Hand-over after the visit to the building contractor.

They need a floor sweeper that works alone at night on bare concrete slabs. Crews now spend the first hour of each day sweeping before they can set out. The foreman marks the area with 700 mm traffic cones, and the machine must keep inside them.

- It picks up cement dust, screws, nails and chips up to 30 mm thick. Lanes are at least 450 mm wide, and it covers at least 400 m² an hour.
- It runs nine hours on a charge at 24 V. The cabin supply allows for an average draw of 140 W.
- It holds 10 kg of debris. One person empties it without tools.
- It passes a 750 mm doorway, fits a hoist cage 950 mm deep and parks under a 900 mm bench.
- Laden mass is at most 100 kg. The site's chain hoist lifts it between floors with a two-leg sling.
- It climbs and descends 8% ramps between pours when full.
- People may still be about. It must stop on touch from any side, and the front may press no harder than 150 N. The emergency stop follows ISO 13850.
- With a flat battery, two people must still be able to push it clear.
- It works in dry, very dusty air. The contractor's plant fitters look after it with hand tools.

They and their sister firms would take 20 a year. Our build cost has to stay under €9,000 each, and any tooling must be paid back within three years.

We would build it as a small maker of special machines. We have our own machining, fabrication and assembly shops, and regular suppliers for castings, forgings, mouldings, printed parts, rubber, springs, coatings, electronics and catalogue drive parts.

---

**What the slab and the night ask for**

1. **Load case.** I plan for 70 kg empty but calculate with 80, because covers and wiring tend to grow. With 10 kg of debris that is 90 kg, or 883 N. An 8% ramp takes 883 × 0.08 = 71 N. Rolling adds 26 N at 3%, and brush drag 9 N, so the wheels must push 106 N.

2. **A brush lifts the dirt; air only holds the dust in.** A suction slot of 450 × 10 mm at 30 m/s moves 0.135 m³/s at 540 Pa. That is 73 W of air, or about 180 W through a fan of 40% efficiency, and the whole machine may use 140 W. I choose a roller brush, 250 mm across and 500 long, which throws dirt over its top into a hopper behind. At 0.3 m/s it covers 0.5 × 0.3 × 3,600 = 540 m² an hour, or 486 with lanes overlapping by 50 mm. A small fan draws air through a 0.75 m² filter above the hopper.

**Fitting wheels and brush into a doorway**

3. **The driven axle stands ahead of the brush.** An axle beside the brush would swing less tail. But 450 mm of brush in a 750 mm doorway leaves 150 mm a side, and a 140 mm gearmotor with a 50 mm wheel needs 190. So the axle is 240 mm ahead of the roller, with the two gearmotors facing each other. The price is a tail whose corner edges sweep a radius of √(632² + 310²) = 704 mm in a turn on the spot; the brake release's handle stands outside them and sweeps 716 mm.

4. **Two driven wheels steer by their difference.** A single steered drive wheel also takes two motors, one of them to steer, and a slewing bearing on top. Each 200 mm wheel needs 106 × 0.1 / 2 = 5.3 N m; its 100 W motor through 1:100 is held by its driver's current limit to 13 N m there, 16 at peak. The motor's 3,000 rpm gives 30 rpm, enough for 0.3 m/s.

5. **The gearhead carries hardly any wheel load.** A 20 mm stub axle runs in two 6204 bearings, 28 mm apart, with the wheel's middle 38 mm outside the outer one. A 500 N knock puts 500 × 66 / 28 = 1,180 N on that bearing, well under its static rating of over 6 kN.

6. **The castors are sprung.** They carry 150 to 195 N each and give way above 200 N, so a stone of up to 10 mm under one leaves both drive wheels loaded. About 460 N stays on the two tyres.

**Keeping the brush on an uneven floor**

7. **The roller floats on two arms.** A tension spring of about 25 N relieves it to some 30 N on the floor at rest, and less in running, when the brush's drag lifts it. It rises 25 mm and sinks 9, so it follows hollows and feeds itself down as it wears. A powered lift would add an actuator to the cost, so the brush also touches the floor in transit.

8. **A 1:6 ribbed belt drives it.** At a friction of 0.3 the brush needs at most 30 × 0.3 × 0.122 = 1.1 N m; the 100 W motor gives 2.1 N m at about 417 rpm.

**Ten kilograms out by hand**

9. **The hopper slides down two 12° ramps.** After two quarter-turn latches it travels 130 mm down to the floor, then pulls out by its handle. A bar above the load carries it. Going in, it meets its roof gasket only in the last 7 mm, so the foam is hardly scraped. The tub is 1.5 mm aluminium to keep the carried weight down.

**Stopping on touch**

10. **The front bumper swings.** Its rubber edge gives 9.5 mm and the bar another 24, together 33.5 mm. Relay and brakes take 30 ms, or 9 mm at 0.3 m/s. The last 24 mm need 0.3² / (2 × 0.024) = 1.9 m/s², which is 171 N on 460 N of tyre load: a friction of 0.37. An upright leg can also meet the nose. If that were only 20 mm behind the edge, stopping in time would take 0.3² / (2 × 0.011) = 4.1 m/s², a friction of 0.80, which a dusty floor will not give. So the edge stands 34 mm ahead of the nose, and a leg gets the whole travel, as a foot does. Two springs press with about 52 N at first touch and 135 N at the end. A sliding bar would need guides in the dust; this one hangs on two pivots, and a screw in a slot of each arm ends its swing both ways.

11. **Side and rear corners have fixed edges.** They give only 9.5 mm, so the tail is held to 0.1 m/s in turns and in reverse. The middle of the rear and the last 178 mm of each side have no edge.

12. **The scanner looks out of a notch under the hood.** It sees about 208° past the notch corners. Two sonars watch the rear, and four floor sensors look for drops.

**Frame and skin without tooling**

13. **The frame is 25 × 25 × 2 steel tube, with a hoop for lifting.** Each eye takes 441 N, 57 mm inside its post, so the beam sees 25 N m. Its two side walls alone would carry that at 60 MPa, of 235.

14. **The covers are 1.5 mm aluminium, cut, rolled and welded.** A moulded hood is lighter work per piece, but a €40,000 mould over 60 robots costs €670 each, 7% of the build cost. Sheet settles the plain arch and flat cheeks.

**Power and leads**

15. **One 24 V, 60 Ah lithium iron phosphate pack.** Its eight cells in series give 25.6 V, so it holds 25.6 × 60 = 1,536 Wh. Nine hours at 140 W take 1,260 Wh, or 82%. The budget is wheels and brakes 25 W, brush 55, fan 22 and controls 34, together 136.

16. **Stopping cuts power twice.** The safety relay drops two contactors in series and removes the drivers' enable, so the brakes close. A handle at the rear opens both brakes by one Bowden cable, with bends of 50 mm radius.

17. **Heavy leads leave the control box on the left, most signals on the right.** They pass through frames with slit inserts, so ready-made leads keep their plugs. The brush motor's lead reaches it through free bends, which take up the float.

**Making twenty a year**

- Frame and trestles: sawn and drilled tube, MIG welded, powder coated; rivet nuts where the wall is too thin for threads.
- Brush chamber: laser-cut and bent S355. Covers and hopper: aluminium, bent or rolled; hood, nose and hopper are TIG welded.
- Axles, shafts, housings, hubs and pulleys: turned from bar; bearing seats on the stub axles and the roller's shaft ground.
- Hopper runners: milled acetal. Flaps and gaskets: cut from sheet.
- Bought: gearmotors with brakes, wheels, castors, bearings, brush shells, belt, filter, fan wheel, battery, scanner, safety gear, latches and eyes.

**Building it up**

1. Weld and coat frame, chamber, hopper, nose and hood.
2. Fit the scanner. Build the brush unit on the bench, lift it in from below and set its height screws.
3. Bolt up both drives, then wheels and castors.
4. Add filter box, fan and rear plates.
5. Fit battery, control box, sensors and leads.
6. Fit bumper, side panels, nose and edges; lower the hood, screw in the eyes and close it with the operator panel.
7. Insert the filter through the hopper's bay, then the hopper.

For service, the filter comes down through the hopper's empty bay after two thumb screws are eased. The wheels come off outward once the hood and the lower covers are off. The brush's half shells come off from below, with the robot standing on trestles. Two trestles come with each robot, welded from the frame's tube for 100 kg each, with 20 mm lips that keep the wheels on. Before anyone reaches under it, the hoist sets it down with the drive wheels on one and the castors on the other; nobody works under it while it hangs on the chain.

**Check against the brief**

- Lane width: met, 500 mm against 450. Area: met on long lanes only. It is 486 m² an hour with overlap before turns, but a half turn takes 22 s with the tail at 0.1 m/s, and the 450 mm across to the next lane 1.5 s, so lanes shorter than about 33 m miss the 400. Can the foreman mark lanes that long, or would 359 m² an hour on 20 m lanes do?
- Debris of 30 mm: provided for. Beside the bumper's mouth the bar stands only 25 mm above the floor, so the mouth is 40 mm high and the full 450 wide; 448 would miss by 2. The lowest drive part behind it is 39 mm up; the throw into the hopper is to be tested.
- Nine hours, 24 V, 140 W: budgeted, with 18% of the pack to spare for ageing, after which it must be replaced; the controls' ratings add up to 32 W, and the converter loses about 2 more on the computer's 15 W. With the fan's full 30 W the sum would be 144, so the control board runs it 10% slower, at 30 × 0.9³ = 22 W, which brings the sum to 136. The 4 W left must also cover the control board's own 5 V supply, up to 2.5 W, and the filter's shaker. But 30 W is an estimate: if the fan loads its motor to the rated 40 W, it still takes 29 W at that speed, the sum is 143, and it must run slower yet. Its load has to be worked out; the draw, and whether that air still holds the dust in, are to be tested.
- 10 kg of debris, emptied without tools: provided for; to be tested full.
- Size: met, 846 long against 950, 674 wide against 750 and 815 high against 900, over handle, edges and eyes.
- Mass: 80 to 90 kg laden by estimate; to be weighed.
- Hoisting: missed. The two eyes stand behind the mass centre, so it hangs nose down. They must move forward over that centre, on arms from the lifting beam that pass beside the battery, and the hood's holes with them. The centre has to be calculated from the parts' masses, and the arms and the beam that they twist sized for it; weighing the first robot checks it.
- Ramps: torque met, 5.3 N m a wheel against 13. Climbing also needs a friction of at least 106 / 460 = 0.23. Stopping downhill from full speed within the bumper's travel needs a friction of 0.53, so the controller holds it to 0.2 m/s downhill by its tilt sensor. Relay and brakes then take 6 mm, and the 27 left need (90 × 0.2² / (2 × 0.027) + 71) / 460 = 0.30; to be tested.
- Touch stop from any side: missed. The middle of the rear has only sonars, and the tail's flanks have nothing. Edges must cover both, with handles, latch knobs, isolator and charge socket set back inside them; the hopper's edge needs a contact that parts when it comes out. At the front the springs press with 135 N, within the limit on paper, but their tolerance can use up the 15 N left, so their force has to be measured. But if dust grips less than 0.37, the nose may still reach an upright leg, and no spring limits its push; the bumper then needs more travel on softer springs. Stopping on dust and the side edges' force are to be tested.
- ISO 13850: stop button and circuit provided. The operator panel is black where the standard asks for yellow behind the button, so a yellow plate 60 mm square surrounds it. It also recommends at least 0.6 m above the floor; the button's head is at 0.59, so it must move up the panel. The circuit's performance level has to be calculated; the stop itself is to be tested.
- Pushing without power: brake release fitted; effort to be tested.
- Keeping inside the cones: to be tested.
- Dust: sealed bearings, gasketed control box and filtered exhaust; to be tested.
- Hand tools: met with hexagon keys of 2 to 6 mm and spanners, plus circlip pliers and a puller for the wheel bearings; changing the brush also needs the hoist and trestles.
- Cost: not costed; the parts and hours have to be priced against the €9,000 before release. Sheet covers, catalogue drives and no brush lift serve it. No mould is planned, so there is none to pay back.

Three more weak spots stay open. An 87 mm strip beside a wall stays unswept; can the crews sweep it by hand? Nothing reports a full hopper, so it needs a level sensor wired to the control board. Brush changes need a hoist because there is no side door; the fitters must say whether they can work that way, or a door must be added.

The model that follows does not have the moved eyes and stop button, the missing edges, the level sensor and the trestles yet. We will not release it for building before all of them are settled, the trestles' height among them, and the foreman and fitters have answered about the lanes, the wall strip and the brush changes.

design.py (build123d, millimetres) builds the pieces and their assembly, and ends with product, the parts list, where each made piece names the folder of its shop programs. Its other words: bodies: what moves as one, the first standing still; joins: how the copies of a body hold; joints: a tree, each at 0 in the pose drawn; stops: copies that meet at the end of a range; couples: gears, screws, belts and cables; rolls: how it runs on the floor; springs: their two ends; cables: drawn only; order: each copy with the way it comes from, and how far; show: about six seconds of the product at work; along: threaded on before the wire is fixed; bends: pressed aside as the other moves; carries: the load of its use; yearly: how many are made in a year; spec: the ratings, loads, sizes and flows of such a product; drives: what moves each axis; tools: tool points with their payload. Part 1 of 5:

FILE: design.py
"""Autonomous floor sweeper for building sites: two driven wheels, a floating roller broom, a rear hopper and a laser scanner under an arched hood."""

import math

from build123d import *


# X runs forward from the rear face, Y to the robot's left, Z up from the floor. Frame and sheet pieces take these datums as their origin.
UP, DOWN, FORE, AFT, LEFT, RIGHT = (0, 0, 1), (0, 0, -1), (1, 0, 0), (-1, 0, 0), (0, 1, 0), (0, -1, 0)
OUT, IN = 1, -1  # away from the middle plane, and toward it
SIDES = (-1, 1)  # right, left
ON_FACE = (Align.CENTER, Align.CENTER, Align.MIN)


def twin(*points):
    """The points on the right side, then the same on the left."""
    return [(x, side * y, z) for side in SIDES for x, y, z in points]


def polar(centre, radius, degrees):
    return centre[0] + radius * math.cos(math.radians(degrees)), centre[1] + radius * math.sin(math.radians(degrees))


def up_ramp(along, above=0):
    """The (X, Z) of a point so far up a hopper ramp, and so far above it."""
    return polar(polar(RAMP_MOUTH, along, RAMP_ANGLE), above, RAMP_ANGLE + 90)


# ---------------------------------------------------------------- sizes

# Standard fasteners
CLEAR = {3: 3.4, 4: 4.5, 5: 5.5, 6: 6.6, 8: 9}
PITCH = {3: 0.5, 4: 0.7, 5: 0.8, 6: 1, 8: 1.25, 10: 1.5, 22: 1.5}
BUTTON_HEAD = {3: (5.7, 1.65, 2), 4: (7.6, 2.2, 2.5), 5: (9.5, 2.75, 3), 6: (10.5, 3.3, 4)}  # ISO 7380: diameter, height, key
CAP_HEAD = {5: (8.5, 4), 6: (10, 5), 8: (13, 6)}  # ISO 4762: diameter, key
CLINCH_HOLE, CLINCH_BODY = {3: 4.2, 4: 5.4, 5: 6.4, 6: 8.7}, {3: (6.3, 1.5), 4: (7.9, 2), 5: (8.7, 2), 6: (11, 4)}
RIVET_NUT_D, RIVET_NUT_L, SPACER_HEAD = {3: 5, 4: 6, 5: 7, 6: 9}, {3: 9, 4: 10, 5: 12, 6: 14}, 2
SHOULDER_D, SHOULDER_L, SHOULDER_THREAD, THUMB_L = 8, 5, 9.5, 10  # shoulder screw with an M6 end; knurled screw DIN 464 M5
STANDOFF_D, STANDOFF_L, HEAD_HOLE = {3: 4.2, 4: 7.1, 5: 7.1}, 10, 12  # the last lets an M5 head through
LEAD_IN, SMALL_CHAMFER = 0.5, 0.3  # chamfers on bores, spigots and shaft ends
PRESS, SLIP, BUSH_PRESS, PIN_PRESS = 0.01, 0.03, 0.04, 0.02  # k5 under a bearing, a keyed hub, the bronze bush, the cross pin

# Covers
LENGTH, SIDE = 780, 325
ARCH_R, ARCH_Z, BROW_Z = 340, 430, 440
BROW_ANGLE = math.degrees(math.asin((BROW_Z - ARCH_Z) / ARCH_R))
DECK_Z, SKIRT_Z, NOTCH_X, SEAM_X, NOSE_R = 250, 25, 588, 578, 12
CUT_X, CUT_Z = 72, 145  # the cut-off lower rear corner
SKIN, BEND, HARD_BEND, SEAM = 1.5, 2, 3, 0.5  # sheet, inside bend radius, the same in S355, gap between panels
INSIDE, HOOD_Z, FOLD = SIDE - SKIN, DECK_Z + SEAM, SKIN + BEND
HOOD_SCREW_X, HOOD_SCREW_Z, HOOD_HOLE = (50, 530), 270, 7.5
EYE_X, EYE_Y, EYE_HOLE, GROMMET_D, GROMMET_LIP = 320, 250, 28, 34, 1.5  # a grommet seals the hood under each eye
EYE_ANGLE = math.degrees(math.asin((ARCH_R - EYE_X) / ARCH_R))
PANEL_FROM, PANEL_TO, PANEL_Y, PANEL_LAP, PANEL_LAP_ANGLE = 22, 76, 265, 24, 4  # operator panel, degrees behind the crown
TAPE_T, TAPE_W, PANEL_GAP = 4.8, 8, 3.5  # foam tape under the panel, squeezed down to its standoffs
BUTTON_ANGLE, BUTTON_Y, BUTTON_HOLE = 64, 70, 22.3  # stop, key and start in IEC 60947-5-1 holes
BUTTON_L, NUT_FLATS, NUT_H = 42, 26, 5
SOCKET_Y, SOCKET_Z, PLATE_TOP = 275, 350, 420  # charge socket on the right, isolator on the left, on plates that stay on the frame
SONAR_Z, RELEASE_Z, RELEASE_L, RELEASE_ROD = 397, 269, 54, 8  # above them the rear sensors, under the isolator the brakes' release handle
VENT_COUNT, VENT_PITCH, VENT_W, VENT_H, VENT_Z = 21, 10, 6, 54, 398  # fan outlet
LAMP_X, LAMP_Z, LAMP_W, LAMP_H, LAMP_LEAD_Z, LEAD_HOLE = 632, 222, 18, 52, 212, 6
SCANNER_X, SCANNER_TOP, SCANNER_W, SCANNER_NECK, SCANNER_HOLES = 670, 300, 60, 52, 44
SHELF_T, SHELF_W = 3, 80  # under the scanner
BEZEL_L, BEZEL_W, BEZEL_T = 154, 76, 3
BAR_X, BAR_TOP, BAR_T, BAR_FLANGE, BAR_Y = 802, 68, 2, 22, INSIDE - 1.5  # front bumper bar; its edge stands 34 ahead of the nose, and gives way by 33.5 with the bar
EAR_X, EAR_TOP, EAR_SLANT, EAR_GAP = 733, 43, 10, 6  # its ears, which slide back under the side edges
MOUTH_Y, MOUTH_Z = 225, 40  # its mouth between the springs, which takes debris of 36 across
EDGE_Z, EDGE_H, EDGE_T, EDGE_BASE, EDGE_FROM, EDGE_TO = 55, 16, 12, 2.5, 178, LENGTH  # pressure-sensitive edges
CORNER_TOP, CORNER_FOOT, CUT_SLOPE = 210, 75, CUT_X / (CUT_Z - SKIRT_Z)  # two more follow the rear corners
EDGE_LEAD_X, EDGE_LEAD_Y, CORNER_LEAD_Z = (186, 727), 282, (120, 135)

# Welded frame of square tube
TUBE, TUBE_WALL, TUBE_R = 25, 2, 3
HALF = TUBE / 2
HANGER_X, HANGER_Y, HANGER_Z = (210, 495, 748), INSIDE - HALF, 45  # a drive wheel comes off between the last two
RAIL_Y, RAIL_TOP, RAIL_END = HANGER_Y - 4, DECK_Z - SKIN, 770
RAIL_Z, RAIL_UNDER, SPAN = RAIL_TOP - HALF, RAIL_TOP - TUBE, 2 * RAIL_Y - TUBE
REAR_X, UPPER_Z, BEAM_Z = 16, 299, 752.5  # rear posts, the two upper cross tubes, the lifting beam
ROOF_Z, UPPER_TOP = UPPER_Z - HALF, UPPER_Z + HALF
BOSS_D, BOSS_HEAD_D, BOSS_HEAD = 18, 24, 5
LUG_T, LUG_W, LUG_TOP, LUG_HOLES = 3, 36, 282, 20
PLATE_X = REAR_X - HALF - SKIN / 2

# The bumper swings on two arms; points are (X, Z)
BUMPER_PIVOT, BUMPER_SWING, BUMPER_STOP_R, BUMPER_ARM_T = (HANGER_X[2], 205), 9, 65, 4
BUMPER_ARM_Y = HANGER_Y - HALF - SPACER_HEAD - SHOULDER_L / 2
SENSOR_PLATE_X, SENSOR_PLATE_T = HANGER_X[2] - HALF, 4
BUMPER_SPRING_D, BUMPER_SPRING_WIRE, BUMPER_SPRING_COILS, BUMPER_SPRING_FREE = 22, 1.8, 7, 80
BUMPER_SPRING_Y, BUMPER_SPRING_Z, BUMPER_SPRING_L = 240, (SKIRT_Z + BAR_TOP) / 2, BAR_X - BAR_T - SENSOR_PLATE_X
SPRING_SEAT_D, SPRING_SEAT_HOLE, SPRING_SEAT_T = 18, 8, 5

# Sprung castors: each carries 150 to 195 N and gives way above 200, so that a stone under it leaves both drive wheels loaded
CASTOR_X, CASTOR_Y, CASTOR_H, CASTOR_R, CASTOR_W, CASTOR_TRAIL = 90, 260, 150, 37.5, 25, 22
CASTOR_TOP, CASTOR_TOP_T, CASTOR_HOLES, CASTOR_PLATE_T = 62, 3, 46, 6
RACE_D, RACE_Z, CASTOR_AXLE, CASTOR_TRAVEL = 44, 88, 8, 10
RAM_D, RAM_Z, RAM_HEAD_Z, SLEEVE_D, CASTOR_SPRING_D, CASTOR_SPRING_WIRE = 16, RACE_Z + 4, 132, 28, 38, 3.5

# Wheel drives; lengths run outward from the gearhead's face
AXLE_X, WHEEL_R, WHEEL_W, TREAD, TRACK, DRIVE_Y, DRIVE_RATIO = 620, 100, 50, 18, 540, 150, 100
GEARHEAD_W, GEARHEAD_L, MOTOR_L, BRAKE_D, BRAKE_L, ENCODER_D, ENCODER_L = 90, 52, 48, 70, 28, 50, 12
GEARHEAD_PCD, GEARHEAD_PILOT, GEARHEAD_SHAFT, GEARHEAD_SHAFT_L = 104, 40, 18, 38  # 90 mm gearhead face with four M8
MOTOR_AT, BRAKE_AT, ENCODER_AT, ROTOR_D, CARRIER_D = -GEARHEAD_L, -GEARHEAD_L - MOTOR_L, -GEARHEAD_L - MOTOR_L - BRAKE_L, 10, 54
LEVER_AT, LEVER_L, LEVER_T, LEVER_PIN, LEVER_SWING = ENCODER_AT + 4, 70, 4, 3, 8  # hand release of a brake
LEVER_X, LEVER_Y, RELEASE_STROKE = AXLE_X - LEVER_L, DRIVE_Y + LEVER_AT, 2 * LEVER_L * math.sin(math.radians(LEVER_SWING))
BRACKET_T, BRACKET_BEND, BRACKET_FLANGE, BRACKET_BOLTS, BRACKET_FOOT = 5, 10, 68, (30, 55), 54
CROSS_X = (AXLE_X - 95, AXLE_X + 95)
WHEEL_BEARING = (20, 47, 14, 28.6)  # 6204: bore, outside, width, inner ring
AXLE_D, SEAT_D, BEARING_W = WHEEL_BEARING[:3]
HOUSING_D, HOUSING_SPIGOT, HOUSING_FLANGE_D, HOUSING_FLANGE_T, HOUSING_L = 62, 60, 122, 10, 99
BEARING_AT, SPACER_D = 47, 25
CIRCLIP_AT, CIRCLIP_T, CIRCLIP_GROOVE = BEARING_AT + 3 * BEARING_W, 1.75, (49.5, 1.85)  # DIN 472 for a 47 bore
SEAL_W, GUARD_D, GUARD_T = 7, 110, 2
GUARD_AT, WHEEL_END = CIRCLIP_AT + BEARING_W, (TRACK + WHEEL_W) / 2 - DRIVE_Y
HUB_AT, SOCKET_D, SOCKET_FROM, SOCKET_TO = GUARD_AT + GUARD_T, 28, 8, 40
KEY_W, KEY_L, KEY_DEPTH, WASHER_D, WASHER_T = 6, 32, 3.5, 32, 3  # DIN 6885 key
KEY_AT, AXLE_END, AXLE_TAP = (HUB_AT + WHEEL_END) / 2, WHEEL_END - 1, 20

# Roller broom and its arms; points are (X, Z)
BROOM, PIVOT, BROOM_MOTOR, TENSIONER_SCREW = (380, 122), (490, 230), (425, 350), (378, 236)
BROOM_R, BROOM_Y, ROWS, TUFTS, CHEVRON, CORE_D, CORE_BORE = 125, 250, 10, 20, 18, 90, 80
FIRST_ROW, SHELL_GAP, SHELL_SCREW_Y, SHELL_SCREW_ANGLE, SHELL_TAP, SPOT_FACE = 81, 0.5, 243, 10, 16, 0.5  # split and screws lie between the rows
FLOAT, SINK = 12, 5  # degrees of the arms: the roller rests on the floor, and follows it 25 up and 9 down
ARM_L, ARM_ANGLE = math.dist(PIVOT, BROOM), math.degrees(math.atan2(BROOM[1] - PIVOT[1], BROOM[0] - PIVOT[0]))
ARM_Y, ARM_T, ARM_HUB_R, ARM_EYE_R, ARM_PAD_R, TAIL_Z, TAIL_H = 260, 5, 16, 36, 48, 212, 13
ARM_OUT = ARM_Y + ARM_T
BROOM_BEARING = (15, 35, 11, 21.4)  # 6202
JOURNAL_D, JOURNAL_AT = BROOM_BEARING[0], ARM_Y + 0.5
JOURNAL_END = JOURNAL_AT + BROOM_BEARING[2]
FREE_END = JOURNAL_END - 0.3
CUP_SPIGOT, CUP_D, CUP_L, CUP_LIP, CUP_PCD = 42, 66, 14, 29, 54
SHAFT_D, SHAFT_TAP, PIN_D, PIN_L, PIN_Y = 17, 14, 6, 40, 233
HUB_L, HUB_FLANGE, HUB_NOSE, HUB_NOSE_END, HUB_SLOT, HUB_PLAY = 25, 2, 21, JOURNAL_AT - 0.3 - BROOM_Y, 12, 0.2
PIVOT_D, PIVOT_JOURNAL, PIVOT_PLAY, PIVOT_SHOULDER, PIVOT_END_D, PIVOT_END, PIVOT_FLAT = 16, 15, 0.1, 242, 12, ARM_OUT - 0.8, 4.5
BUSH_D, BUSH_L, BUSH_FLANGE_D, BUSH_FLANGE_T, PIVOT_BOSS_D, PIVOT_BOSS_SPIGOT, PIVOT_BOSS_L = 19, 13, 26, 3.5, 30, 26, 12
END_WASHER_D, END_WASHER_T = 21, 2
BROOM_MOTOR_W, BROOM_MOTOR_L, BROOM_MOTOR_HOLES, BROOM_MOTOR_PILOT, BROOM_MOTOR_SHAFT = 80, 55, 60, 40, 10
BELT_Y, RIM_W, BELT_BACK, RIBS, RIB_PITCH, RIB_DEPTH, RIB_TIP, RIB_ANGLE = 285.5, 13, 1.5, 4, 2.34, 2.3, 0.4, 40  # ISO 9982 section PJ
RIB_AT = [RIB_PITCH * (k - (RIBS - 1) / 2) for k in range(RIBS)]
PULLEY_D, PULLEY_WEB, PULLEY_DISH, PULLEY_HUB, PULLEY_HOLE, PULLEY_PCD = 132, 5, 118, 26, 22, 78
PINION_D, PINION_HUB, PINION_HUB_L = 22, 24, 12
RIM_AT = BELT_Y - RIM_W / 2
SHAFT_END, SMALL_KEY_W, SMALL_KEY_L, SMALL_KEY_DEPTH = RIM_AT + PULLEY_WEB - 0.3, 5, 10, 3
SMALL_KEYWAY_L, PULLEY_KEYWAY = SMALL_KEY_L + 0.5, JOURNAL_D / 2 + SMALL_KEY_W - SMALL_KEY_DEPTH + 0.3
PULLEY_NOSE, PULLEY_FLOOR = JOURNAL_END - BELT_Y, PULLEY_WEB - RIM_W / 2
SET_SCREW_Y = RIM_AT - PINION_HUB_L / 2
TENSIONER_R, TENSIONER_AXLE, TENSIONER_THROW, TENSIONER_SEAT, TENSIONER_SET = 25, 40, 14, 20, 64  # the belt's path runs from 728 to 750
TENSIONER = polar(TENSIONER_SCREW, TENSIONER_THROW, TENSIONER_SET)
BELT_GUARD_X, BELT_GUARD_Z, GUARD_SPACER_L, GUARD_STUD = (282, 468), 38, 40, 5
BUFFER_R, BUFFER_L, BUFFER_STUD, BUFFER_STUD_L = 10, 10, 5, 20  # on a clinch stud, flush inside the wall where the roller's hub passes
RAISED_EDGE = ARM_ANGLE - math.degrees(math.asin((ARM_EYE_R - ARM_HUB_R) / ARM_L)) - FLOAT
BUFFER = polar(polar(PIVOT, 145, RAISED_EDGE), ARM_HUB_R + BUFFER_R, RAISED_EDGE - 90)
POST_D, POST_L, POST_GROOVE_D, POST_GROOVE_W, POST_GROOVE_AT = 10, 25, 8, 2, 8
SPRING_D, SPRING_WIRE, SPRING_COILS, SPRING_FREE, SPRING_L = 13, 1.4, 40, 72, 118
ARM_POST = polar(PIVOT, 100, ARM_ANGLE)
WALL_POST = polar(ARM_POST, SPRING_L + POST_D, ARM_ANGLE - 90)

# Broom chamber
WALL_Y, WALL_T, CHAMBER_R, CHAMBER_BACK, CHAMBER_Z, INTAKE_Z = 254, 2, BROOM_R + 8, 229, 35, 55
WALL_OUT, ROOF_UNDER, ROOF_Y, ROOF_FROM, ROOF_R = WALL_Y + WALL_T, ROOF_Z - SKIN, 227, 4.5, 60
BELT_GUARD_Y, GUARD_SPACER = (ARM_OUT + 2.5, WALL_OUT + GUARD_SPACER_L + SKIN), (298, WALL_OUT, 94)
CHAMBER_FRONT, SHAFT_SLOT, TAB_Y = BROOM[0] + CHAMBER_R + SKIN, 26, 230
THROAT_Y, THROAT_Z, WINDOW_R, DEFLECTOR_X = 175, (200, 266), 15, (290, 305)
FLAP_T, FLAP_Z, FLAP_TOP, FLAP_SCREW_Z, STRIP_W, STRIP_T = 3, 2, 78, 66, 16, 2
FLAP_SCREW_Y, SIDE_FLAP_SCREW_X, FINGER_PITCH, FINGER_SLIT = (70, 210), (45, 125), 42, 3
SIDE_FLAP_X, SIDE_FLAP_L = (CHAMBER_BACK + CHAMBER_FRONT) / 2, 284

# Hopper and air path
LIP, FRONT_LIP, GASKET_T, GASKET_W, GASKET_GAP = 22, 18, 5, 12, 3.5  # soft polyurethane foam, 4 kPa when squeezed by these 30 per cent
THROAT_GASKET_T, THROAT_GAP, LATCH_PLAY = 10, 7.2, 1  # 28 per cent with the hopper on its latches, 38 pushed to its stop
HOPPER_Y, HOPPER_Z, HOPPER_FACE_Y, RIM_Y = 190, 27, 243, 206
HOPPER_TOP, HOPPER_FRONT = ROOF_UNDER - GASKET_GAP, CHAMBER_BACK - THROAT_GAP
HOPPER_CUT_X, OPENING_Y = CUT_SLOPE * (CUT_Z - HOPPER_Z), HOPPER_FACE_Y + 2
# Pushed in along the floor, the hopper climbs two ramps on its guides, and meets the roof gasket in the last 7 only
RAMP_MOUTH, RAMP_ANGLE, RAMP_L, RAMP_Y, RAMP_FLARE, RAMP_FLARE_L = (6.5, 214.5), 12, 224, HOPPER_Y + 1.5, 10, 40
HOPPER_TRAVEL = HOPPER_Z / math.sin(math.radians(RAMP_ANGLE))
GUIDE_AT, GUIDE_L, GUIDE_H, GUIDE_T, GUIDE_NOSE, GUIDE_HOLES = 108, 200, 20, 14, 7, (-65, 65)
CARRY_BAR, CARRY_BAR_D, CARRY_BAR_WALL = (128, 245), 25, 1.5  # over the load's centre
LATCH_Y, LATCH_Z, LATCH_DEPTH, CAM_T, CAM_W, CAM_L, CAM_SQUARE = 218, 190, 18, 4, 20, 40, 8
LATCH_HOLE, LATCH_HOLE_FLATS, LATCH_FLATS = 22.5, 20.2, 20  # the standard double-D cut-out of a quarter-turn latch keeps its body from turning
KEEPER_X, KEEPER_Y = LATCH_DEPTH, (OPENING_Y + RAIL_Y - HALF) / 2
KEEPER_T, KEEPER_H, KEEPER_LEAD, KEEPER_ANGLE = 3, 42, 32, 15
HANDLE_Z, HANDLE_HOLES, HANDLE_H = 165, 120, 32
FILTER_X, FILTER_L, FILTER_W, FILTER_TOP, FILTER_WALL, FILTER_RIM, FILTER_RIM_T, FILTER_PLAY = 105, 304, 138, 335, 2, 11, 3, 0.5
FILTER_Z, PLEATS, PLEAT_T = ROOF_UNDER - GASKET_GAP - FILTER_RIM_T, 50, 0.6  # 0.75 m2
PLEAT_PITCH = (FILTER_L - 2 * FILTER_WALL) / PLEATS
FILTER_STRAP_L, FILTER_STRAP_W, FILTER_STRAP_T = 19, 20, 2
BOX_X, BOX_L, BOX_Y, BOX_TOP, BOX_HOLES = 130, 198, 203, 366, 140
FAN_D, FAN_INLET, FAN_BLADES, FAN_PCD = 175, 125, 7, 58
DUCT_Y, DUCT_TOP, DUCT_FLANGE, DUCT_FROM = 110, 431.5, 24, SKIN + 1
SHAKER_Z, SHAKER_D, SHAKER_L, SHAKER_FLANGE, SHAKER_HOLES, SHAKER_STROKE = 342, 36, 52, 3, 48, 6
PLUNGER_D, PLUNGER_NOSE, PLUNGER_END = 12, 24, 36
COMB_T, COMB_H, COMB_BITE, COMB_PIN, COMB_PLAY = 3, 10, 8, 3, 0.4
COMB_PIN_Y, COMB_EYE = PLUNGER_NOSE - BOX_Y - 6, 6

# Battery
BATTERY_X, BATTERY_L, BATTERY_W, BATTERY_H, TRAY_T, TRAY_LIP = 424, 172, 330, 215, 3, 25
STRAP_W, STRAP_T, STRAP_HALF, STRAP_FOOT = 40, 3, BATTERY_L / 2 + 1, 25
PAD_L, PAD_T, PAD_GAP = 160, 10, 7  # firm foam under the strap takes up the battery's tolerance
BATTERY_Z, TRAY_FRONT = UPPER_TOP + TRAY_T, CROSS_X[0] + HALF
BATTERY_TOP, TERMINAL_Y, TERMINAL_X, TERMINAL_D = BATTERY_Z + BATTERY_H, 130, 45, 16

# Control box; places are (Y, Z) on the rack, sockets (across, up) on their unit
RACK_T, RACK_Z, RACK_HEM = 2, (427, 737), 15
RACK_X = EYE_X - HALF - RACK_T
LID_T, LID_Y, LID_Z, LID_DEPTH, LID_FLANGE, LID_SCREW_AT = 1, 270, (456, 708), 148, 23, 17  # inside sizes; the flange and its screws from there
LID_GASKET_T, LID_GASKET_W, LID_GASKET_AT, LID_GAP = 6, 8, 12, 4
LID_X, LID_MIDDLE = RACK_X - LID_GAP, sum(LID_Z) / 2
DRIVERS, COMPUTER, BOARD = [(225, 652), (145, 652), (65, 652)], (-150, 652), (-135, 522)
DIN_Z, DIN_Y, DIN_L, DIN_RAIL_W, DIN_RAIL_H = 522, 73, 270, 35, 7.5
FUSE, SECOND_CONTACTOR, CONTACTOR, TERMINALS, RELAY, CONVERTER = ((y, DIN_Z) for y in (192, 154, 107, 55, 3, -40))
FUSE_SIZE, CONTACTOR_SIZE, TERMINAL_SIZE, RELAY_SIZE, CONVERTER_SIZE = (26, 90, 70), (45, 85, 101), (54, 80, 50), (45, 99, 114.5), (35, 90, 55)  # width, height, depth above the rail
DRIVER_SIZE, COMPUTER_SIZE, PLUG_H = (65, 100, 35), (150, 100, 50), 6
DRIVER_PORTS = {"plus": (-20, 38), "minus": (0, 24), "bus": (20, 45), "motor": (-16, -38), "brake": (16, -38), "enable": (0, -31)}
COMPUTER_PORTS = {"supply": (-55, -38), "serial": (0, -38), "scanner": (55, -38)}
FUSE_PORTS = {"in": (0, 30), "out": (0, -30)}
CONTACTOR_PORTS = {"in": (-12, -32), "out": (-12, 32), "air": (12, 32), "link": (12, 12), "coil": (12, -14)}
TERMINAL_PORTS = {"plus": (-18, 30), "drives": (-18, -30), "minus": (-18, 0), "return": (0, 30), "relay": (18, 30), "converter": (18, 10), "board": (18, -30)}
RELAY_PORTS = {"supply": (11, 40), "hopper": (11, 20), "cover": (11, 0), "stop": (11, -20), "state": (11, -40),
               "field": (-11, 42), "enable": (-11, 31), "second coil": (-11, 20), "coil": (-11, 0), "edges": (-11, -20), "release": (-11, -40)}
CONVERTER_PORTS = {"in": (-8, 2), "out": (8, 30)}
BOARD_L, BOARD_W, BOARD_T, BOARD_R, BOARD_HOLE, BOARD_INSET = 130, 100, 1.6, 3, 3.2, 5
BOARD_HOLES = [(u, v * (BOARD_W / 2 - BOARD_INSET)) for u in (BOARD_INSET - BOARD_L / 2, 0, BOARD_L / 2 - BOARD_INSET) for v in SIDES]
BOARD_PORTS = {"supply": (-47, 42), "air": (-40, 21.5), "fan": (-30, 42), "shaker": (-16, 42), "right lamp": (14, 42), "left lamp": (28, 42), "bus": (44, 42), "serial": (56, 22),
               "state": (-49, -42), "right rear drop": (-37, -42), "left rear drop": (-25, -42), "right sonar": (-13, -42), "left sonar": (11, -42),
               "right drop": (23, -42), "left drop": (35, -42), "right encoder": (48.5, -42), "left encoder": (55, -22)}
ENTRY_Y, ENTRY_Z, ENTRY_PITCH, ENTRY_SIZE, ENTRY_SCREWS, ENTRY_COLUMNS, ENTRY_ROWS = 238, 520, 14, (56, 104, 12), 90, 3, 5
SENSOR_SIZE, SENSOR_HOLES = (18, 32, 9), 20
DROP_Y, DROP_Z, REAR_DROP_Z = TRACK / 2, 95, LATCH_Z + 22  # the floor sensors look down ahead of the tyres and behind the castors
COVER_SWITCH, HOPPER_SWITCH = (-RAIL_Y - 4, 272), (-202, 150)  # the switches look sideways, 3 from the cheek and the hopper
HOOD_PLUG, HOOD_PLUG_L, HOOD_PLUG_H = (RACK_X - LID_DEPTH - LID_T, -160, 590), 16, 15
CLIP_W, CLIP_RISE = 13, 11.5  # a cable runs so far off the face that its clip is stuck to
FRONT_CLIP_Y, HOOP_CLIP_Y = (-ENTRY_Y, 228), (-262, ENTRY_Y, ENTRY_Y + ENTRY_PITCH)

# Where the screws go, each on the face that carries its thread or nut
LUG_SCREWS = twin(*[(x + s * LUG_HOLES / 2, RAIL_Y, RAIL_TOP) for x in HOOD_SCREW_X for s in SIDES])
DECK_SCREWS = twin((606, RAIL_Y, RAIL_TOP), (760, RAIL_Y, RAIL_TOP))
HOOD_SCREWS = twin(*[(x, INSIDE, HOOD_SCREW_Z) for x in HOOD_SCREW_X])
SIDE_EDGE_SCREWS, SEAM_SCREWS = twin(*[(x, INSIDE, EDGE_Z) for x in HANGER_X]), twin(*[(SEAM_X + s * 10, INSIDE, EDGE_Z) for s in SIDES])
FRONT_EDGE_SCREWS = twin((BAR_X - BAR_T, 100, EDGE_Z), (BAR_X - BAR_T, 268, EDGE_Z))
CORNER_SCREWS = twin((REAR_X - HALF, RAIL_Y, CORNER_TOP - 12), (REAR_X - HALF, RAIL_Y, CUT_Z + 15))
BUMPER_SCREWS = twin(*[(BUMPER_PIVOT[0], HANGER_Y - HALF, BUMPER_PIVOT[1] - drop) for drop in (0, BUMPER_STOP_R)])
BEZEL_SCREWS = twin(*[(SCANNER_X + s * (BEZEL_L / 2 - 10), BEZEL_W / 2 - 10, RAIL_TOP) for s in SIDES])
SHELF_SCREWS = twin(*[(x, 25, RAIL_UNDER) for x in CROSS_X])
SCANNER_SCREWS = twin(*[(SCANNER_X + s * SCANNER_HOLES / 2, SCANNER_HOLES / 2, RAIL_UNDER) for s in SIDES])
DRIVE_BOLTS = twin(*[(x, DRIVE_Y + y, RAIL_UNDER) for x in CROSS_X for y in BRACKET_BOLTS])
CASTOR_SCREWS = twin(*[(CASTOR_X + a * CASTOR_HOLES / 2, CASTOR_Y + b * CASTOR_HOLES / 2, CASTOR_H) for a in SIDES for b in SIDES])
HEIGHT_SCREWS = twin((CROSS_X[0], ARM_Y + ARM_T / 2, RAIL_TOP))
EYES = twin((EYE_X, EYE_Y, BEAM_Z + HALF))
PLATE_SCREWS = twin((REAR_X - HALF, RAIL_Y, 268), (REAR_X - HALF, 262, UPPER_Z))
BELT_GUARD_SCREWS = [(x, RAIL_Y, RAIL_UNDER) for x in (310, 440)]
ROOF_BOLTS = twin((REAR_X, ROOF_Y - 10, ROOF_UNDER), (EYE_X, ROOF_Y - 10, ROOF_UNDER))
TAB_SCREWS = twin((CROSS_X[0], WALL_Y - 10, RAIL_UNDER))
FRONT_FLAP_SCREWS = twin(*[(CHAMBER_FRONT - SKIN, y, FLAP_SCREW_Z) for y in FLAP_SCREW_Y])
REAR_FLAP_SCREWS = twin(*[(CHAMBER_BACK, y, FLAP_SCREW_Z) for y in FLAP_SCREW_Y])
SIDE_FLAP_SCREWS = twin(*[(SIDE_FLAP_X + s * x, WALL_Y, FLAP_SCREW_Z) for x in SIDE_FLAP_SCREW_X for s in SIDES])
BUFFER_SCREWS, POST_SCREW = twin((BUFFER[0], WALL_Y, BUFFER[1])), (WALL_POST[0], -WALL_Y, WALL_POST[1])
GUIDE_SCREWS = twin(*[(x, HOPPER_Y, z) for x, z in (up_ramp(GUIDE_AT + along, GUIDE_H / 2) for along in GUIDE_HOLES)])
BOX_SCREWS = twin(*[(BOX_X + s * BOX_HOLES / 2, ROOF_Y - 10, ROOF_UNDER) for s in SIDES])
FILTER_SCREWS = twin((FILTER_X, FILTER_L / 2 + FILTER_STRAP_L, ROOF_Z))
DUCT_SCREWS = twin(*[(BOX_X + s * BOX_HOLES / 2, DUCT_Y + DUCT_FLANGE - 9, BOX_TOP - SKIN) for s in SIDES])
FAN_SCREWS = [(*polar((BOX_X, 0), FAN_PCD / 2, 45 + 90 * k), DUCT_TOP) for k in range(4)]
SHAKER_SCREWS = [(FILTER_X + s * SHAKER_HOLES / 2, SKIN - BOX_Y, SHAKER_Z) for s in SIDES]
HANDLE_SCREWS, LATCHES = twin((SKIN, HANDLE_HOLES / 2, HANDLE_Z)), twin((0, LATCH_Y, LATCH_Z))
TRAY_SCREWS, TRAY_LEG_SCREWS = twin((EYE_X, 130, UPPER_TOP)), twin((TRAY_FRONT, 130, RAIL_Z))
STRAP_SCREWS = twin((EYE_X, STRAP_W / 4, UPPER_TOP), (2 * BATTERY_X - EYE_X, STRAP_W / 4, UPPER_TOP))
HOOP_NUTS = [p for p in TRAY_SCREWS + STRAP_SCREWS if p[0] == EYE_X]
RACK_BOLTS = twin(*[(EYE_X - HALF, RAIL_Y, z) for z in (RACK_Z[0] + 40, RACK_Z[1] - 40)])
LID_SCREWS = twin(*[(RACK_X + RACK_T, LID_Y + LID_SCREW_AT, LID_MIDDLE + s * 90) for s in SIDES], *[(RACK_X + RACK_T, 110, z + s * LID_SCREW_AT) for s, z in zip(SIDES, LID_Z)])
GEAR_SCREWS = [(RACK_X + RACK_T, y + s * (size[0] / 2 - 12), z + s * (size[1] / 2 - 12)) for (y, z), size in [*((d, DRIVER_SIZE) for d in DRIVERS), (COMPUTER, COMPUTER_SIZE)] for s in SIDES]
DIN_SCREWS = [(RACK_X + RACK_T, DIN_Y + s * (DIN_L / 2 - 12), DIN_Z) for s in SIDES]
STANDOFFS = [(RACK_X + RACK_T, BOARD[0] - u, BOARD[1] + v) for u, v in BOARD_HOLES]
ENTRY_BOLTS = twin(*[(RACK_X, ENTRY_Y, ENTRY_Z + s * ENTRY_SCREWS / 2) for s in SIDES])
DROP_SCREWS = twin(*[(SENSOR_PLATE_X, DROP_Y, DROP_Z + s * SENSOR_HOLES / 2) for s in SIDES])
REAR_DROP_SCREWS = twin(*[(KEEPER_X, KEEPER_Y, REAR_DROP_Z + s * SENSOR_HOLES / 2) for s in SIDES])
COVER_SWITCH_SCREWS = [(EYE_X + HALF, COVER_SWITCH[0], COVER_SWITCH[1] + s * SENSOR_HOLES / 2) for s in SIDES]
HOPPER_SWITCH_SCREWS = [(CHAMBER_BACK, HOPPER_SWITCH[0], HOPPER_SWITCH[1] + s * SENSOR_HOLES / 2) for s in SIDES]
PANEL_SCREWS = [(angle, s * (PANEL_Y - PANEL_LAP / 2)) for angle in (PANEL_FROM + PANEL_LAP_ANGLE, (PANEL_FROM + PANEL_TO) / 2, PANEL_TO - PANEL_LAP_ANGLE) for s in SIDES]
PANEL_SCREWS += [(PANEL_FROM + PANEL_LAP_ANGLE / 2, 0), (PANEL_TO - PANEL_LAP_ANGLE / 2, 0)]
GEARHEAD_SCREWS = [polar((0, 0), GEARHEAD_PCD / 2, 45 + 90 * k) for k in range(4)]
CUP_SCREWS = [polar((0, 0), CUP_PCD / 2, 120 * k) for k in range(3)]
MOTOR_SCREWS = [(a * BROOM_MOTOR_HOLES / 2, b * BROOM_MOTOR_HOLES / 2) for a in SIDES for b in SIDES]


# ---------------------------------------------------------------- places and features that pieces share

def seats(points, way, lift=0):
    """A place at each point, lifted along its own Z, which points the given way."""
    ways = [Vector(0, way * math.copysign(1, p[1]), 0) if way in (OUT, IN) else Vector(way) for p in points]
    return [Plane(Vector(p) + w * lift, x_dir=FORE if abs(w.Z) > 0.5 else UP, z_dir=w).location for p, w in zip(points, ways)]


def on_axis(centre, y):
    """A place on a cross axis through (X, Z): its Z points outward, its X up."""
    return seats([(centre[0], y, centre[1])], OUT)[0]


def on_drive(side, length=0):
    return on_axis((AXLE_X, WHEEL_R), side * (DRIVE_Y + length))


def on_arch(angle, y, lift=0):
    """A place on the hood, so many degrees behind the crown, facing out."""
    x, z = polar((ARCH_R, ARCH_Z), ARCH_R + lift, 90 + angle)
    return Plane((x, y, z), x_dir=RIGHT, z_dir=(x - ARCH_R, 0, z - ARCH_Z)).location


def on_rack(place, lift=0):
    return Plane((RACK_X - lift, *place), x_dir=RIGHT, z_dir=AFT).location


def drill(points, way, diameter, depth=6):
    with Locations(*seats(points, way)):
        Hole(diameter / 2, depth)


def block(x, y, z, mode=Mode.ADD):
    """A box between two limits on each axis."""
    with Locations((min(x), min(y), min(z))):
        Box(abs(x[1] - x[0]), abs(y[1] - y[0]), abs(z[1] - z[0]), align=Align.MIN, mode=mode)


def barrel(diameter, start, end, mode=Mode.ADD):
    """A cylinder on the Z axis between two heights."""
    with Locations((0, 0, min(start, end))):
        Cylinder(diameter / 2, abs(end - start), align=ON_FACE, mode=mode)


def blind_hole(diameter, mouth, floor, point=None):
    """A drilled hole on the Z axis, with the cone of a 140 degree drill."""
    barrel(diameter, mouth, floor, Mode.SUBTRACT)
    with Locations(Plane((0, 0, floor), z_dir=UP if floor > mouth else DOWN)):
        radius = (point or diameter) / 2
        Cone(radius, 0, radius * math.tan(math.radians(20)), align=ON_FACE, mode=Mode.SUBTRACT)


def rims(part, *circles):
    """The circular edges at the given (diameter, height) pairs."""
    return [e for e in part.edges().filter_by(GeomType.CIRCLE) if any(abs(2 * e.radius - d) < 0.2 and abs(e.arc_center.Z - z) < 0.01 for d, z in circles)]


def outline(corners, radius=0):
    with BuildSketch() as sketch:
        with BuildLine():
            Polyline(*corners, close=True)
        make_face()
        if radius:
            fillet(sketch.vertices(), radius)
    return sketch.sketch


def folded(corners, thickness=SKIN, radii=None):
    """The section of a folded sheet. The corners lie on one face, with the metal on their left; radii are inside radii."""
    face = [Vector(c) for c in corners]
    ways = [(b - a).normalized() for a, b in zip(face, face[1:])]
    lefts = [Vector(-w.Y, w.X) * thickness for w in ways]
    back = [face[0] + lefts[0], *(p + (a + b) / (1 + a.dot(b) / thickness**2) for p, a, b in zip(face[1:], lefts, lefts[1:])), face[-1] + lefts[-1]]
    bends = [(r, a.cross(b).Z > 0) for r, a, b in zip(radii or [max(BEND, thickness)] * len(ways), ways, ways[1:])]
    with BuildSketch() as sketch:
        with BuildLine():
            FilletPolyline(*face, radius=[r + thickness * outer for r, outer in bends])
            FilletPolyline(*back, radius=[r + thickness * (not outer) for r, outer in bends])
            Line(face[0], back[0])
            Line(face[-1], back[-1])
        make_face()
    return sketch.sketch


def along_x(section, start, end, mode=Mode.ADD):
    """Extrudes a section drawn in (Y, Z)."""
    extrude(Plane.YZ.offset(start) * section, amount=end - start, dir=FORE, mode=mode)


def along_y(section, start, end, mode=Mode.ADD):
    """Extrudes a section drawn in (X, Z)."""
    extrude(Plane.XZ.offset(-start) * section, amount=end - start, dir=LEFT, mode=mode)


def along_z(section, start, end, mode=Mode.ADD):
    extrude(Plane.XY.offset(start) * section, amount=end - start, dir=UP, mode=mode)


def window(u, v, radius=5):
    """A rounded rectangle between two limits each way."""
    return outline([(u[0], v[0]), (u[1], v[0]), (u[1], v[1]), (u[0], v[1])], radius)


def double_d(diameter, flats):
    """A circle with two flats."""
    with BuildSketch() as sketch:
        Circle(diameter / 2)
        Rectangle(flats, 2 * diameter, mode=Mode.INTERSECT)
    return sketch.sketch


def tube_section(u, v):
    with BuildSketch() as sketch:
        with Locations((u, v)):
            RectangleRounded(TUBE, TUBE, TUBE_R)
            RectangleRounded(TUBE - 2 * TUBE_WALL, TUBE - 2 * TUBE_WALL, TUBE_R - TUBE_WALL, mode=Mode.SUBTRACT)
    return sketch.sketch


def arch_sector(start, end, inner, outer):
    """A band round the arch's centre, between two angles behind the crown."""
    angles = (90 + start, 90 + (start + end) / 2, 90 + end)
    with BuildSketch() as sketch:
        with BuildLine():
            a = ThreePointArc(*[polar((ARCH_R, ARCH_Z), inner, angle) for angle in angles])
            b = ThreePointArc(*[polar((ARCH_R, ARCH_Z), outer, angle) for angle in angles])
            Line(a @ 0, b @ 0)
            Line(a @ 1, b @ 1)
        make_face()
    return sketch.sketch


def wrapped(*circles):
    """The closed line round (centre, radius) circles, anticlockwise; it passes inside a circle of negative radius."""
    pairs = list(zip(circles, circles[1:] + circles[:1]))
    normals = [math.degrees(math.atan2(b[1] - a[1], b[0] - a[0]) - math.acos((r - s) / math.dist(a, b))) for (a, r), (b, s) in pairs]
    with BuildLine() as line:
        for ((a, r), (b, s)), before, normal in zip(pairs, normals[-1:] + normals, normals):
            turn = (normal - before) % 360 - 360 * (r < 0)
            ThreePointArc(*[polar(a, r, before + turn * f) for f in (0, 0.5, 1)])
            Line(polar(a, r, normal), polar(b, s, normal))
    return line.wire()


def inside(points, x=None):
    """The left-hand points, or those of both sides at one X."""
    return [p for p in points if (p[1] > 0 if x is None else p[0] == x)]


def centred(points):
    """The left-hand points, on the middle plane of a piece that serves both sides."""
    return [(x, 0, z) for x, y, z in points if y > 0]


# ---------------------------------------------------------------- covers

def make_cheek():
    with BuildPart() as cheek:
        with BuildSketch(Plane.XZ) as sketch:
            with BuildLine():
                FilletPolyline((NOTCH_X, HOOD_Z), (NOTCH_X, BROW_Z), polar((ARCH_R, ARCH_Z), ARCH_R, BROW_ANGLE), radius=BEND)
                CenterArc((ARCH_R, ARCH_Z), ARCH_R, BROW_ANGLE, 180 - BROW_ANGLE)
                Polyline((0, ARCH_Z), (0, HOOD_Z), (NOTCH_X, HOOD_Z))
            make_face()
        extrude(amount=SKIN / 2, both=True)
        drill(centred(HOOD_SCREWS), LEFT, HOOD_HOLE)
    return cheek.part


def make_arch():
    with BuildPart() as arch:
        along_y(arch_sector(BROW_ANGLE - 90, 90, ARCH_R - SKIN, ARCH_R), -INSIDE, INSIDE)
        # The rear wall leaves hopper and switch plates free; fan outlet and the window under the operator panel
        block((0, SKIN), (-INSIDE, INSIDE), (HOPPER_TOP + 2, ARCH_Z))
        for s in SIDES:
            along_x(window((s * OPENING_Y, s * 2 * SIDE), (HOOD_Z, PLATE_TOP + 1), 3), 0, SKIN, Mode.SUBTRACT)
        with BuildSketch(Plane.YZ):
            with Locations((0, VENT_Z)), GridLocations(VENT_PITCH, 0, VENT_COUNT, 1):
                SlotOverall(VENT_H, VENT_W, rotation=90)
        extrude(amount=SKIN, mode=Mode.SUBTRACT)
        along_y(arch_sector(PANEL_FROM + PANEL_LAP_ANGLE, PANEL_TO - PANEL_LAP_ANGLE, ARCH_R - 10, ARCH_R + 10), PANEL_LAP - PANEL_Y, PANEL_Y - PANEL_LAP, Mode.SUBTRACT)
        with Locations(*[on_arch(*screw) for screw in PANEL_SCREWS]):
            Hole(STANDOFF_D[4] / 2, 6)
        with Locations(*[on_arch(EYE_ANGLE, y) for x, y, z in EYES]):
            Hole(EYE_HOLE / 2, 6)
    return arch.part


def make_notch_wall():
    with BuildPart() as wall:
        along_y(folded([(NOTCH_X, HOOD_Z), (NOTCH_X, BROW_Z), (ARCH_R + math.sqrt((ARCH_R - SKIN) ** 2 - (BROW_Z + SKIN - ARCH_Z) ** 2), BROW_Z)]), -INSIDE, INSIDE)
    return wall.part


def make_operator_panel():
    with BuildPart() as panel:
        along_y(arch_sector(PANEL_FROM, PANEL_TO, ARCH_R + PANEL_GAP, ARCH_R + PANEL_GAP + SKIN), -PANEL_Y, PANEL_Y)
        fillet(panel.edges().sort_by(SortBy.LENGTH)[:4], 10)
        with Locations(*[on_arch(*screw) for screw in PANEL_SCREWS]):
            Hole(CLEAR[4] / 2, 6)
        with Locations(*[on_arch(BUTTON_ANGLE, y) for y in (-BUTTON_Y, 0, BUTTON_Y)]):
            Hole(BUTTON_HOLE / 2, 6)
    return panel.part


def make_socket_plate():
    # Screwed to the frame, so that the hood lifts off with no battery lead on it
    with BuildPart() as plate:
        along_x(window((OPENING_Y + 1, INSIDE - SKIN), (DECK_Z + 1, PLATE_TOP), 3), -SKIN / 2, SKIN / 2)
        drill([(0, SOCKET_Y, SOCKET_Z), (0, SOCKET_Y, SONAR_Z)], AFT, BUTTON_HOLE)
        drill(inside(PLATE_SCREWS), AFT, CLEAR[5])
    return plate.part


def make_switch_plate():
    with BuildPart() as plate:
        add(make_socket_plate())
        drill([(0, SOCKET_Y, RELEASE_Z)], AFT, BUTTON_HOLE)
    return plate.part


def make_left_panel():
    front, top, relief = SEAM_X - SEAM, DECK_Z - FOLD, FOLD + SKIN
    with BuildPart() as panel:
        along_y(outline([(FOLD, CUT_Z - FOLD / CUT_SLOPE), (CUT_X, SKIRT_Z), (front, SKIRT_Z), (front, top), (FOLD, top)]), INSIDE, SIDE)
        # A flange lies on the rail, notched round the posts; another turns the rear corner
        along_x(folded([(SIDE, top - 10), (SIDE, DECK_Z), (RAIL_Y - 11, DECK_Z)]), relief, front)
        for x in (REAR_X, EYE_X):
            block((x - HALF - 1.5, x + HALF + 1.5), (0, SIDE - FOLD - SEAM), (RAIL_TOP, DECK_Z), Mode.SUBTRACT)
        along_z(folded([(FOLD + 10, SIDE), (0, SIDE), (0, OPENING_Y)]), CUT_Z + 2, DECK_Z - relief)
        block((0, SKIN), (OPENING_Y, SIDE - relief), (DECK_Z - relief, DECK_Z))
        drill(inside(LUG_SCREWS), UP, CLEAR[5])
        drill(inside(SIDE_EDGE_SCREWS), LEFT, CLEAR[4])
        drill(inside(SEAM_SCREWS), LEFT, CLINCH_HOLE[4])
        drill(inside(CORNER_SCREWS), AFT, CLEAR[4])
        drill([(EDGE_LEAD_X[0], SIDE, EDGE_Z)], LEFT, LEAD_HOLE)
    return panel.part


def make_right_panel():
    with BuildPart() as panel:
        mirror(make_left_panel(), about=Plane.XZ)
    return panel.part


def make_nose():
    ear, step, low, top = EAR_X - EAR_GAP, LENGTH - NOSE_R - 4, EAR_TOP + 2, BAR_TOP + 1
    with BuildPart() as nose:
        along_z(folded([(SEAM_X, -SIDE), (LENGTH, -SIDE), (LENGTH, SIDE), (SEAM_X, SIDE)], radii=[NOSE_R - SKIN] * 2), SKIRT_Z, RAIL_TOP)
        along_y(outline([(ear - EAR_SLANT, SKIRT_Z), (BAR_X, SKIRT_Z), (BAR_X, top), (step, top), (step, low), (ear, low)]), -SIDE, SIDE, Mode.SUBTRACT)
        drill(SIDE_EDGE_SCREWS, OUT, CLEAR[4])
        drill(SEAM_SCREWS, OUT, CLINCH_HOLE[4])
        drill(twin((LAMP_X, SIDE, LAMP_LEAD_Z), (EDGE_LEAD_X[1], SIDE, EDGE_Z)), OUT, LEAD_HOLE)
    return nose.part


def make_deck():
    with BuildPart() as deck:
        with BuildSketch(Plane.XY.offset(RAIL_TOP)) as sketch:
            with Locations((SEAM_X, 0)):
                Rectangle(LENGTH - SEAM_X, 2 * SIDE, align=(Align.MIN, Align.CENTER))
            fillet(sketch.vertices().group_by(Axis.X)[-1], NOSE_R)
        extrude(amount=SKIN)
        drill([(SCANNER_X, 0, DECK_Z)], UP, SCANNER_NECK + 2)
        drill(DECK_SCREWS, UP, CLEAR[5])
        drill(BEZEL_SCREWS, UP, CLINCH_HOLE[4])
    return deck.part


def make_bezel():
    with BuildPart() as bezel:
        with BuildSketch():
            RectangleRounded(BEZEL_L, BEZEL_W, 5)
            Circle(SCANNER_NECK / 2 + 1, mode=Mode.SUBTRACT)
        extrude(amount=BEZEL_T)
        drill([(x - SCANNER_X, y, 0) for x, y, z in BEZEL_SCREWS], UP, CLEAR[4])
    return bezel.part

def make_bumper_bar():
    heel, reach, fold = EAR_X - EAR_SLANT, BUMPER_ARM_Y - BUMPER_ARM_T / 2, BAR_T + HARD_BEND
    with BuildPart() as bar:
        along_z(folded([(heel, -BAR_Y), (BAR_X, -BAR_Y), (BAR_X, BAR_Y), (heel, BAR_Y)], BAR_T, [HARD_BEND] * 2), SKIRT_Z, EAR_TOP)
        along_y(outline([(heel, SKIRT_Z), (EAR_X, EAR_TOP), (heel, EAR_TOP)]), -BAR_Y, BAR_Y, Mode.SUBTRACT)
        block((BAR_X - BAR_T, BAR_X), (fold + BAR_T - BAR_Y, BAR_Y - BAR_T - fold), (EAR_TOP, BAR_TOP - fold))
        # Between the arms two flanges make it a channel
        block((BAR_X - BAR_T, BAR_X), (-reach - BUMPER_ARM_T, reach + BUMPER_ARM_T), (SKIRT_Z, SKIRT_Z + fold + 1), Mode.SUBTRACT)
        along_y(folded([(BAR_X - BAR_FLANGE, SKIRT_Z), (BAR_X, SKIRT_Z), (BAR_X, BAR_TOP), (BAR_X - BAR_FLANGE, BAR_TOP)], BAR_T, [HARD_BEND] * 2), -reach, reach)
        # Ahead of the broom the lower flange steps up, with a relief at each end
        block((BAR_X - BAR_FLANGE, BAR_X), (-MOUTH_Y, MOUTH_Y), (SKIRT_Z, MOUTH_Z + fold + 1), Mode.SUBTRACT)
        along_y(folded([(BAR_X - BAR_FLANGE, MOUTH_Z), (BAR_X, MOUTH_Z), (BAR_X, EDGE_Z)], BAR_T, [HARD_BEND]), 2 * BAR_T - MOUTH_Y, MOUTH_Y - 2 * BAR_T)
        drill(FRONT_EDGE_SCREWS, FORE, CLINCH_HOLE[4])
        drill(twin((BAR_X, EDGE_LEAD_Y, EDGE_Z)), FORE, LEAD_HOLE - 1)
    return bar.part


def make_bumper_arm():
    # It hangs inside the nose on one shoulder screw; a second one in its slot stops it both ways
    (x, z), web, knee, heel, hole = BUMPER_PIVOT, BAR_X - BAR_T, LENGTH - 5, BUMPER_PIVOT[0] + 18, SHOULDER_D + 0.2
    with BuildPart() as arm:
        with BuildSketch(Plane.XZ):
            add(outline([(x - 12, z + 12), (x - 11, 112), (x + 12, 80), (heel, SKIRT_Z), (web, SKIRT_Z), (web, BAR_TOP - BAR_T), (knee, BAR_TOP - BAR_T), (knee, 130), (x + 12, z + 12)], 2))
            with Locations(BUMPER_PIVOT):
                Circle(hole / 2, mode=Mode.SUBTRACT)
            SlotArc(Edge.make_three_point_arc(*[polar((x + (hole - SHOULDER_D) / 2, z), BUMPER_STOP_R, part * BUMPER_SWING - 90) for part in (0, 0.5, 1)]), hole, mode=Mode.SUBTRACT)
        extrude(amount=BUMPER_ARM_T / 2, both=True)
    return arm.part


def make_spring_seat():
    # Plug welded through its hole
    return disc(SPRING_SEAT_D, SPRING_SEAT_HOLE, SPRING_SEAT_T)


def make_bumper_spring():
    return disc(BUMPER_SPRING_D, BUMPER_SPRING_D - 2 * BUMPER_SPRING_WIRE, BUMPER_SPRING_L)


def make_hood_lug():
    with BuildPart() as lug:
        along_x(folded([(RAIL_Y - 11, DECK_Z), (INSIDE, DECK_Z), (INSIDE, LUG_TOP)], LUG_T), -LUG_W / 2, LUG_W / 2)
        drill([(s * LUG_HOLES / 2, RAIL_Y, DECK_Z) for s in SIDES], UP, CLEAR[5])
        drill([(0, INSIDE, HOOD_SCREW_Z)], LEFT, CLINCH_HOLE[6])
    return lug.part


# ---------------------------------------------------------------- frame

def make_rail():
    with BuildPart() as rail:
        along_x(tube_section(0, RAIL_Z), REAR_X + HALF, RAIL_END)
        drill(centred(LUG_SCREWS + DECK_SCREWS), UP, RIVET_NUT_D[5])
        drill(centred(BELT_GUARD_SCREWS), DOWN, RIVET_NUT_D[5])
    return rail.part


def drive_tube(x):
    with BuildPart() as tube:
        along_y(tube_section(x, RAIL_Z), -SPAN / 2, SPAN / 2)
        drill(inside(DRIVE_BOLTS, x), DOWN, RIVET_NUT_D[6])
        drill(inside(SHELF_SCREWS, x), DOWN, RIVET_NUT_D[5])
    return tube.part


def make_front_tube():
    with BuildPart() as tube:
        add(drive_tube(CROSS_X[1]))
    return tube.part


def make_middle_tube():
    with BuildPart() as tube:
        add(drive_tube(CROSS_X[0]))
        drill(HEIGHT_SCREWS, UP, BOSS_D, 2 * TUBE)
        drill(TAB_SCREWS, DOWN, RIVET_NUT_D[6])
        drill(TRAY_LEG_SCREWS, FORE, RIVET_NUT_D[5])
    return tube.part


def upper_tube(x):
    """The roof's screws go in through its top wall and bear on its bottom wall."""
    with BuildPart() as tube:
        along_y(tube_section(x, UPPER_Z), -SPAN / 2, SPAN / 2)
        drill(inside(ROOF_BOLTS, x), DOWN, CLEAR[5])
        drill([(x, y, UPPER_TOP) for _, y, _ in inside(ROOF_BOLTS, x)], UP, HEAD_HOLE)
    return tube.part


def make_rear_tube():
    with BuildPart() as tube:
        add(upper_tube(REAR_X))
        drill(PLATE_SCREWS[1::2], AFT, RIVET_NUT_D[5])
    return tube.part


def make_hoop_tube():
    with BuildPart() as tube:
        add(upper_tube(EYE_X))
        drill(HOOP_NUTS, UP, RIVET_NUT_D[5])
    return tube.part


def make_lifting_beam():
    with BuildPart() as beam:
        along_y(tube_section(EYE_X, BEAM_Z), -RAIL_Y - HALF, RAIL_Y + HALF)
        drill(EYES, UP, BOSS_D, 2 * TUBE)
    return beam.part


def make_hoop_post():
    with BuildPart() as post:
        along_z(tube_section(EYE_X, 0), RAIL_TOP, BEAM_Z - HALF)
        drill(centred(RACK_BOLTS), AFT, RIVET_NUT_D[6])
        drill([(x, y + RAIL_Y, z) for x, y, z in COVER_SWITCH_SCREWS], FORE, RIVET_NUT_D[3])
    return post.part


def make_rear_post():
    with BuildPart() as post:
        along_z(tube_section(REAR_X, 0), CUT_Z, UPPER_TOP)
        drill(centred(PLATE_SCREWS[::2]), AFT, RIVET_NUT_D[5])
        drill(centred(CORNER_SCREWS), AFT, RIVET_NUT_D[4])
    return post.part


def make_keeper():
    """It stands inward from a rear post. A latch's tongue rises along its bent foot, which draws the hopper home from 7 out."""
    knee, half = (KEEPER_X, LATCH_Z - 2), KEEPER_Y - OPENING_Y
    with BuildPart() as keeper:
        along_y(folded([polar(knee, KEEPER_LEAD, -90 - KEEPER_ANGLE), knee, polar(knee, KEEPER_H, 90)], KEEPER_T), -half, half)
        drill(centred(REAR_DROP_SCREWS), FORE, 3)
    return keeper.part


def make_castor_post():
    with BuildPart() as post:
        along_z(tube_section(CASTOR_X, 0), CASTOR_H + CASTOR_PLATE_T, RAIL_UNDER)
    return post.part


def make_castor_plate():
    with BuildPart() as plate:
        along_z(window((-CASTOR_TOP / 2 - 2, CASTOR_TOP / 2 + 2), (-CASTOR_TOP / 2, RAIL_Y + HALF - CASTOR_Y)), 0, CASTOR_PLATE_T)
        with GridLocations(CASTOR_HOLES, CASTOR_HOLES, 2, 2):
            Hole(6 / 2)
        drill([(0, RAIL_Y - CASTOR_Y, 0)], UP, 6 + 2, 2 * CASTOR_PLATE_T)  # vents the post
    return plate.part


def make_hanger():
    with BuildPart() as hanger:
        along_z(tube_section(0, 0), HANGER_Z, RAIL_UNDER)
        drill([(0, HALF, EDGE_Z)], LEFT, RIVET_NUT_D[4])
    return hanger.part


def make_front_hanger():
    with BuildPart() as hanger:
        add(make_hanger())
        drill([(0, -HALF, z) for x, y, z in inside(BUMPER_SCREWS)], RIGHT, RIVET_NUT_D[6])
    return hanger.part


def make_sensor_plate():
    """It stands inward from a front hanger, passes under the bumper's arm, and carries a floor sensor and a bumper spring."""
    root, tip, foot, neck = HANGER_Y + 7, BUMPER_SPRING_Y - 14, BUMPER_SPRING_Z - 14, HANGER_Z + 30
    half, top = SENSOR_SIZE[0] / 2 + 2, DROP_Z + SENSOR_SIZE[1] / 2 + 2
    with BuildPart() as plate:
        along_x(outline([(tip, foot), (DROP_Y - half - 5, foot), (DROP_Y - 4, HANGER_Z), (root, HANGER_Z), (root, neck), (DROP_Y + half, neck), (DROP_Y + half, top), (DROP_Y - half, top),
                         (tip, BUMPER_SPRING_Z + 14)], 3), -SENSOR_PLATE_T / 2, SENSOR_PLATE_T / 2)
        drill([(0, y, z) for x, y, z in inside(DROP_SCREWS)], FORE, 3)
    return plate.part


def make_boss():
    """Threaded M10 for a lifting eye or a height screw."""
    with BuildPart() as boss:
        barrel(BOSS_HEAD_D, 0, BOSS_HEAD)
        barrel(BOSS_D - 0.1, -TUBE, 0)
        Hole(10 / 2)
        chamfer(rims(boss, (BOSS_HEAD_D, BOSS_HEAD), (BOSS_D, -TUBE)), LEAD_IN)
    return boss.part


def make_scanner_shelf():
    with BuildPart() as shelf:
        along_z(window((CROSS_X[0] - HALF, CROSS_X[1] + HALF), (-SHELF_W / 2, SHELF_W / 2)), RAIL_UNDER - SHELF_T, RAIL_UNDER)
        drill(SHELF_SCREWS, UP, CLEAR[5])
        drill(SCANNER_SCREWS, UP, CLEAR[3])
    return shelf.part
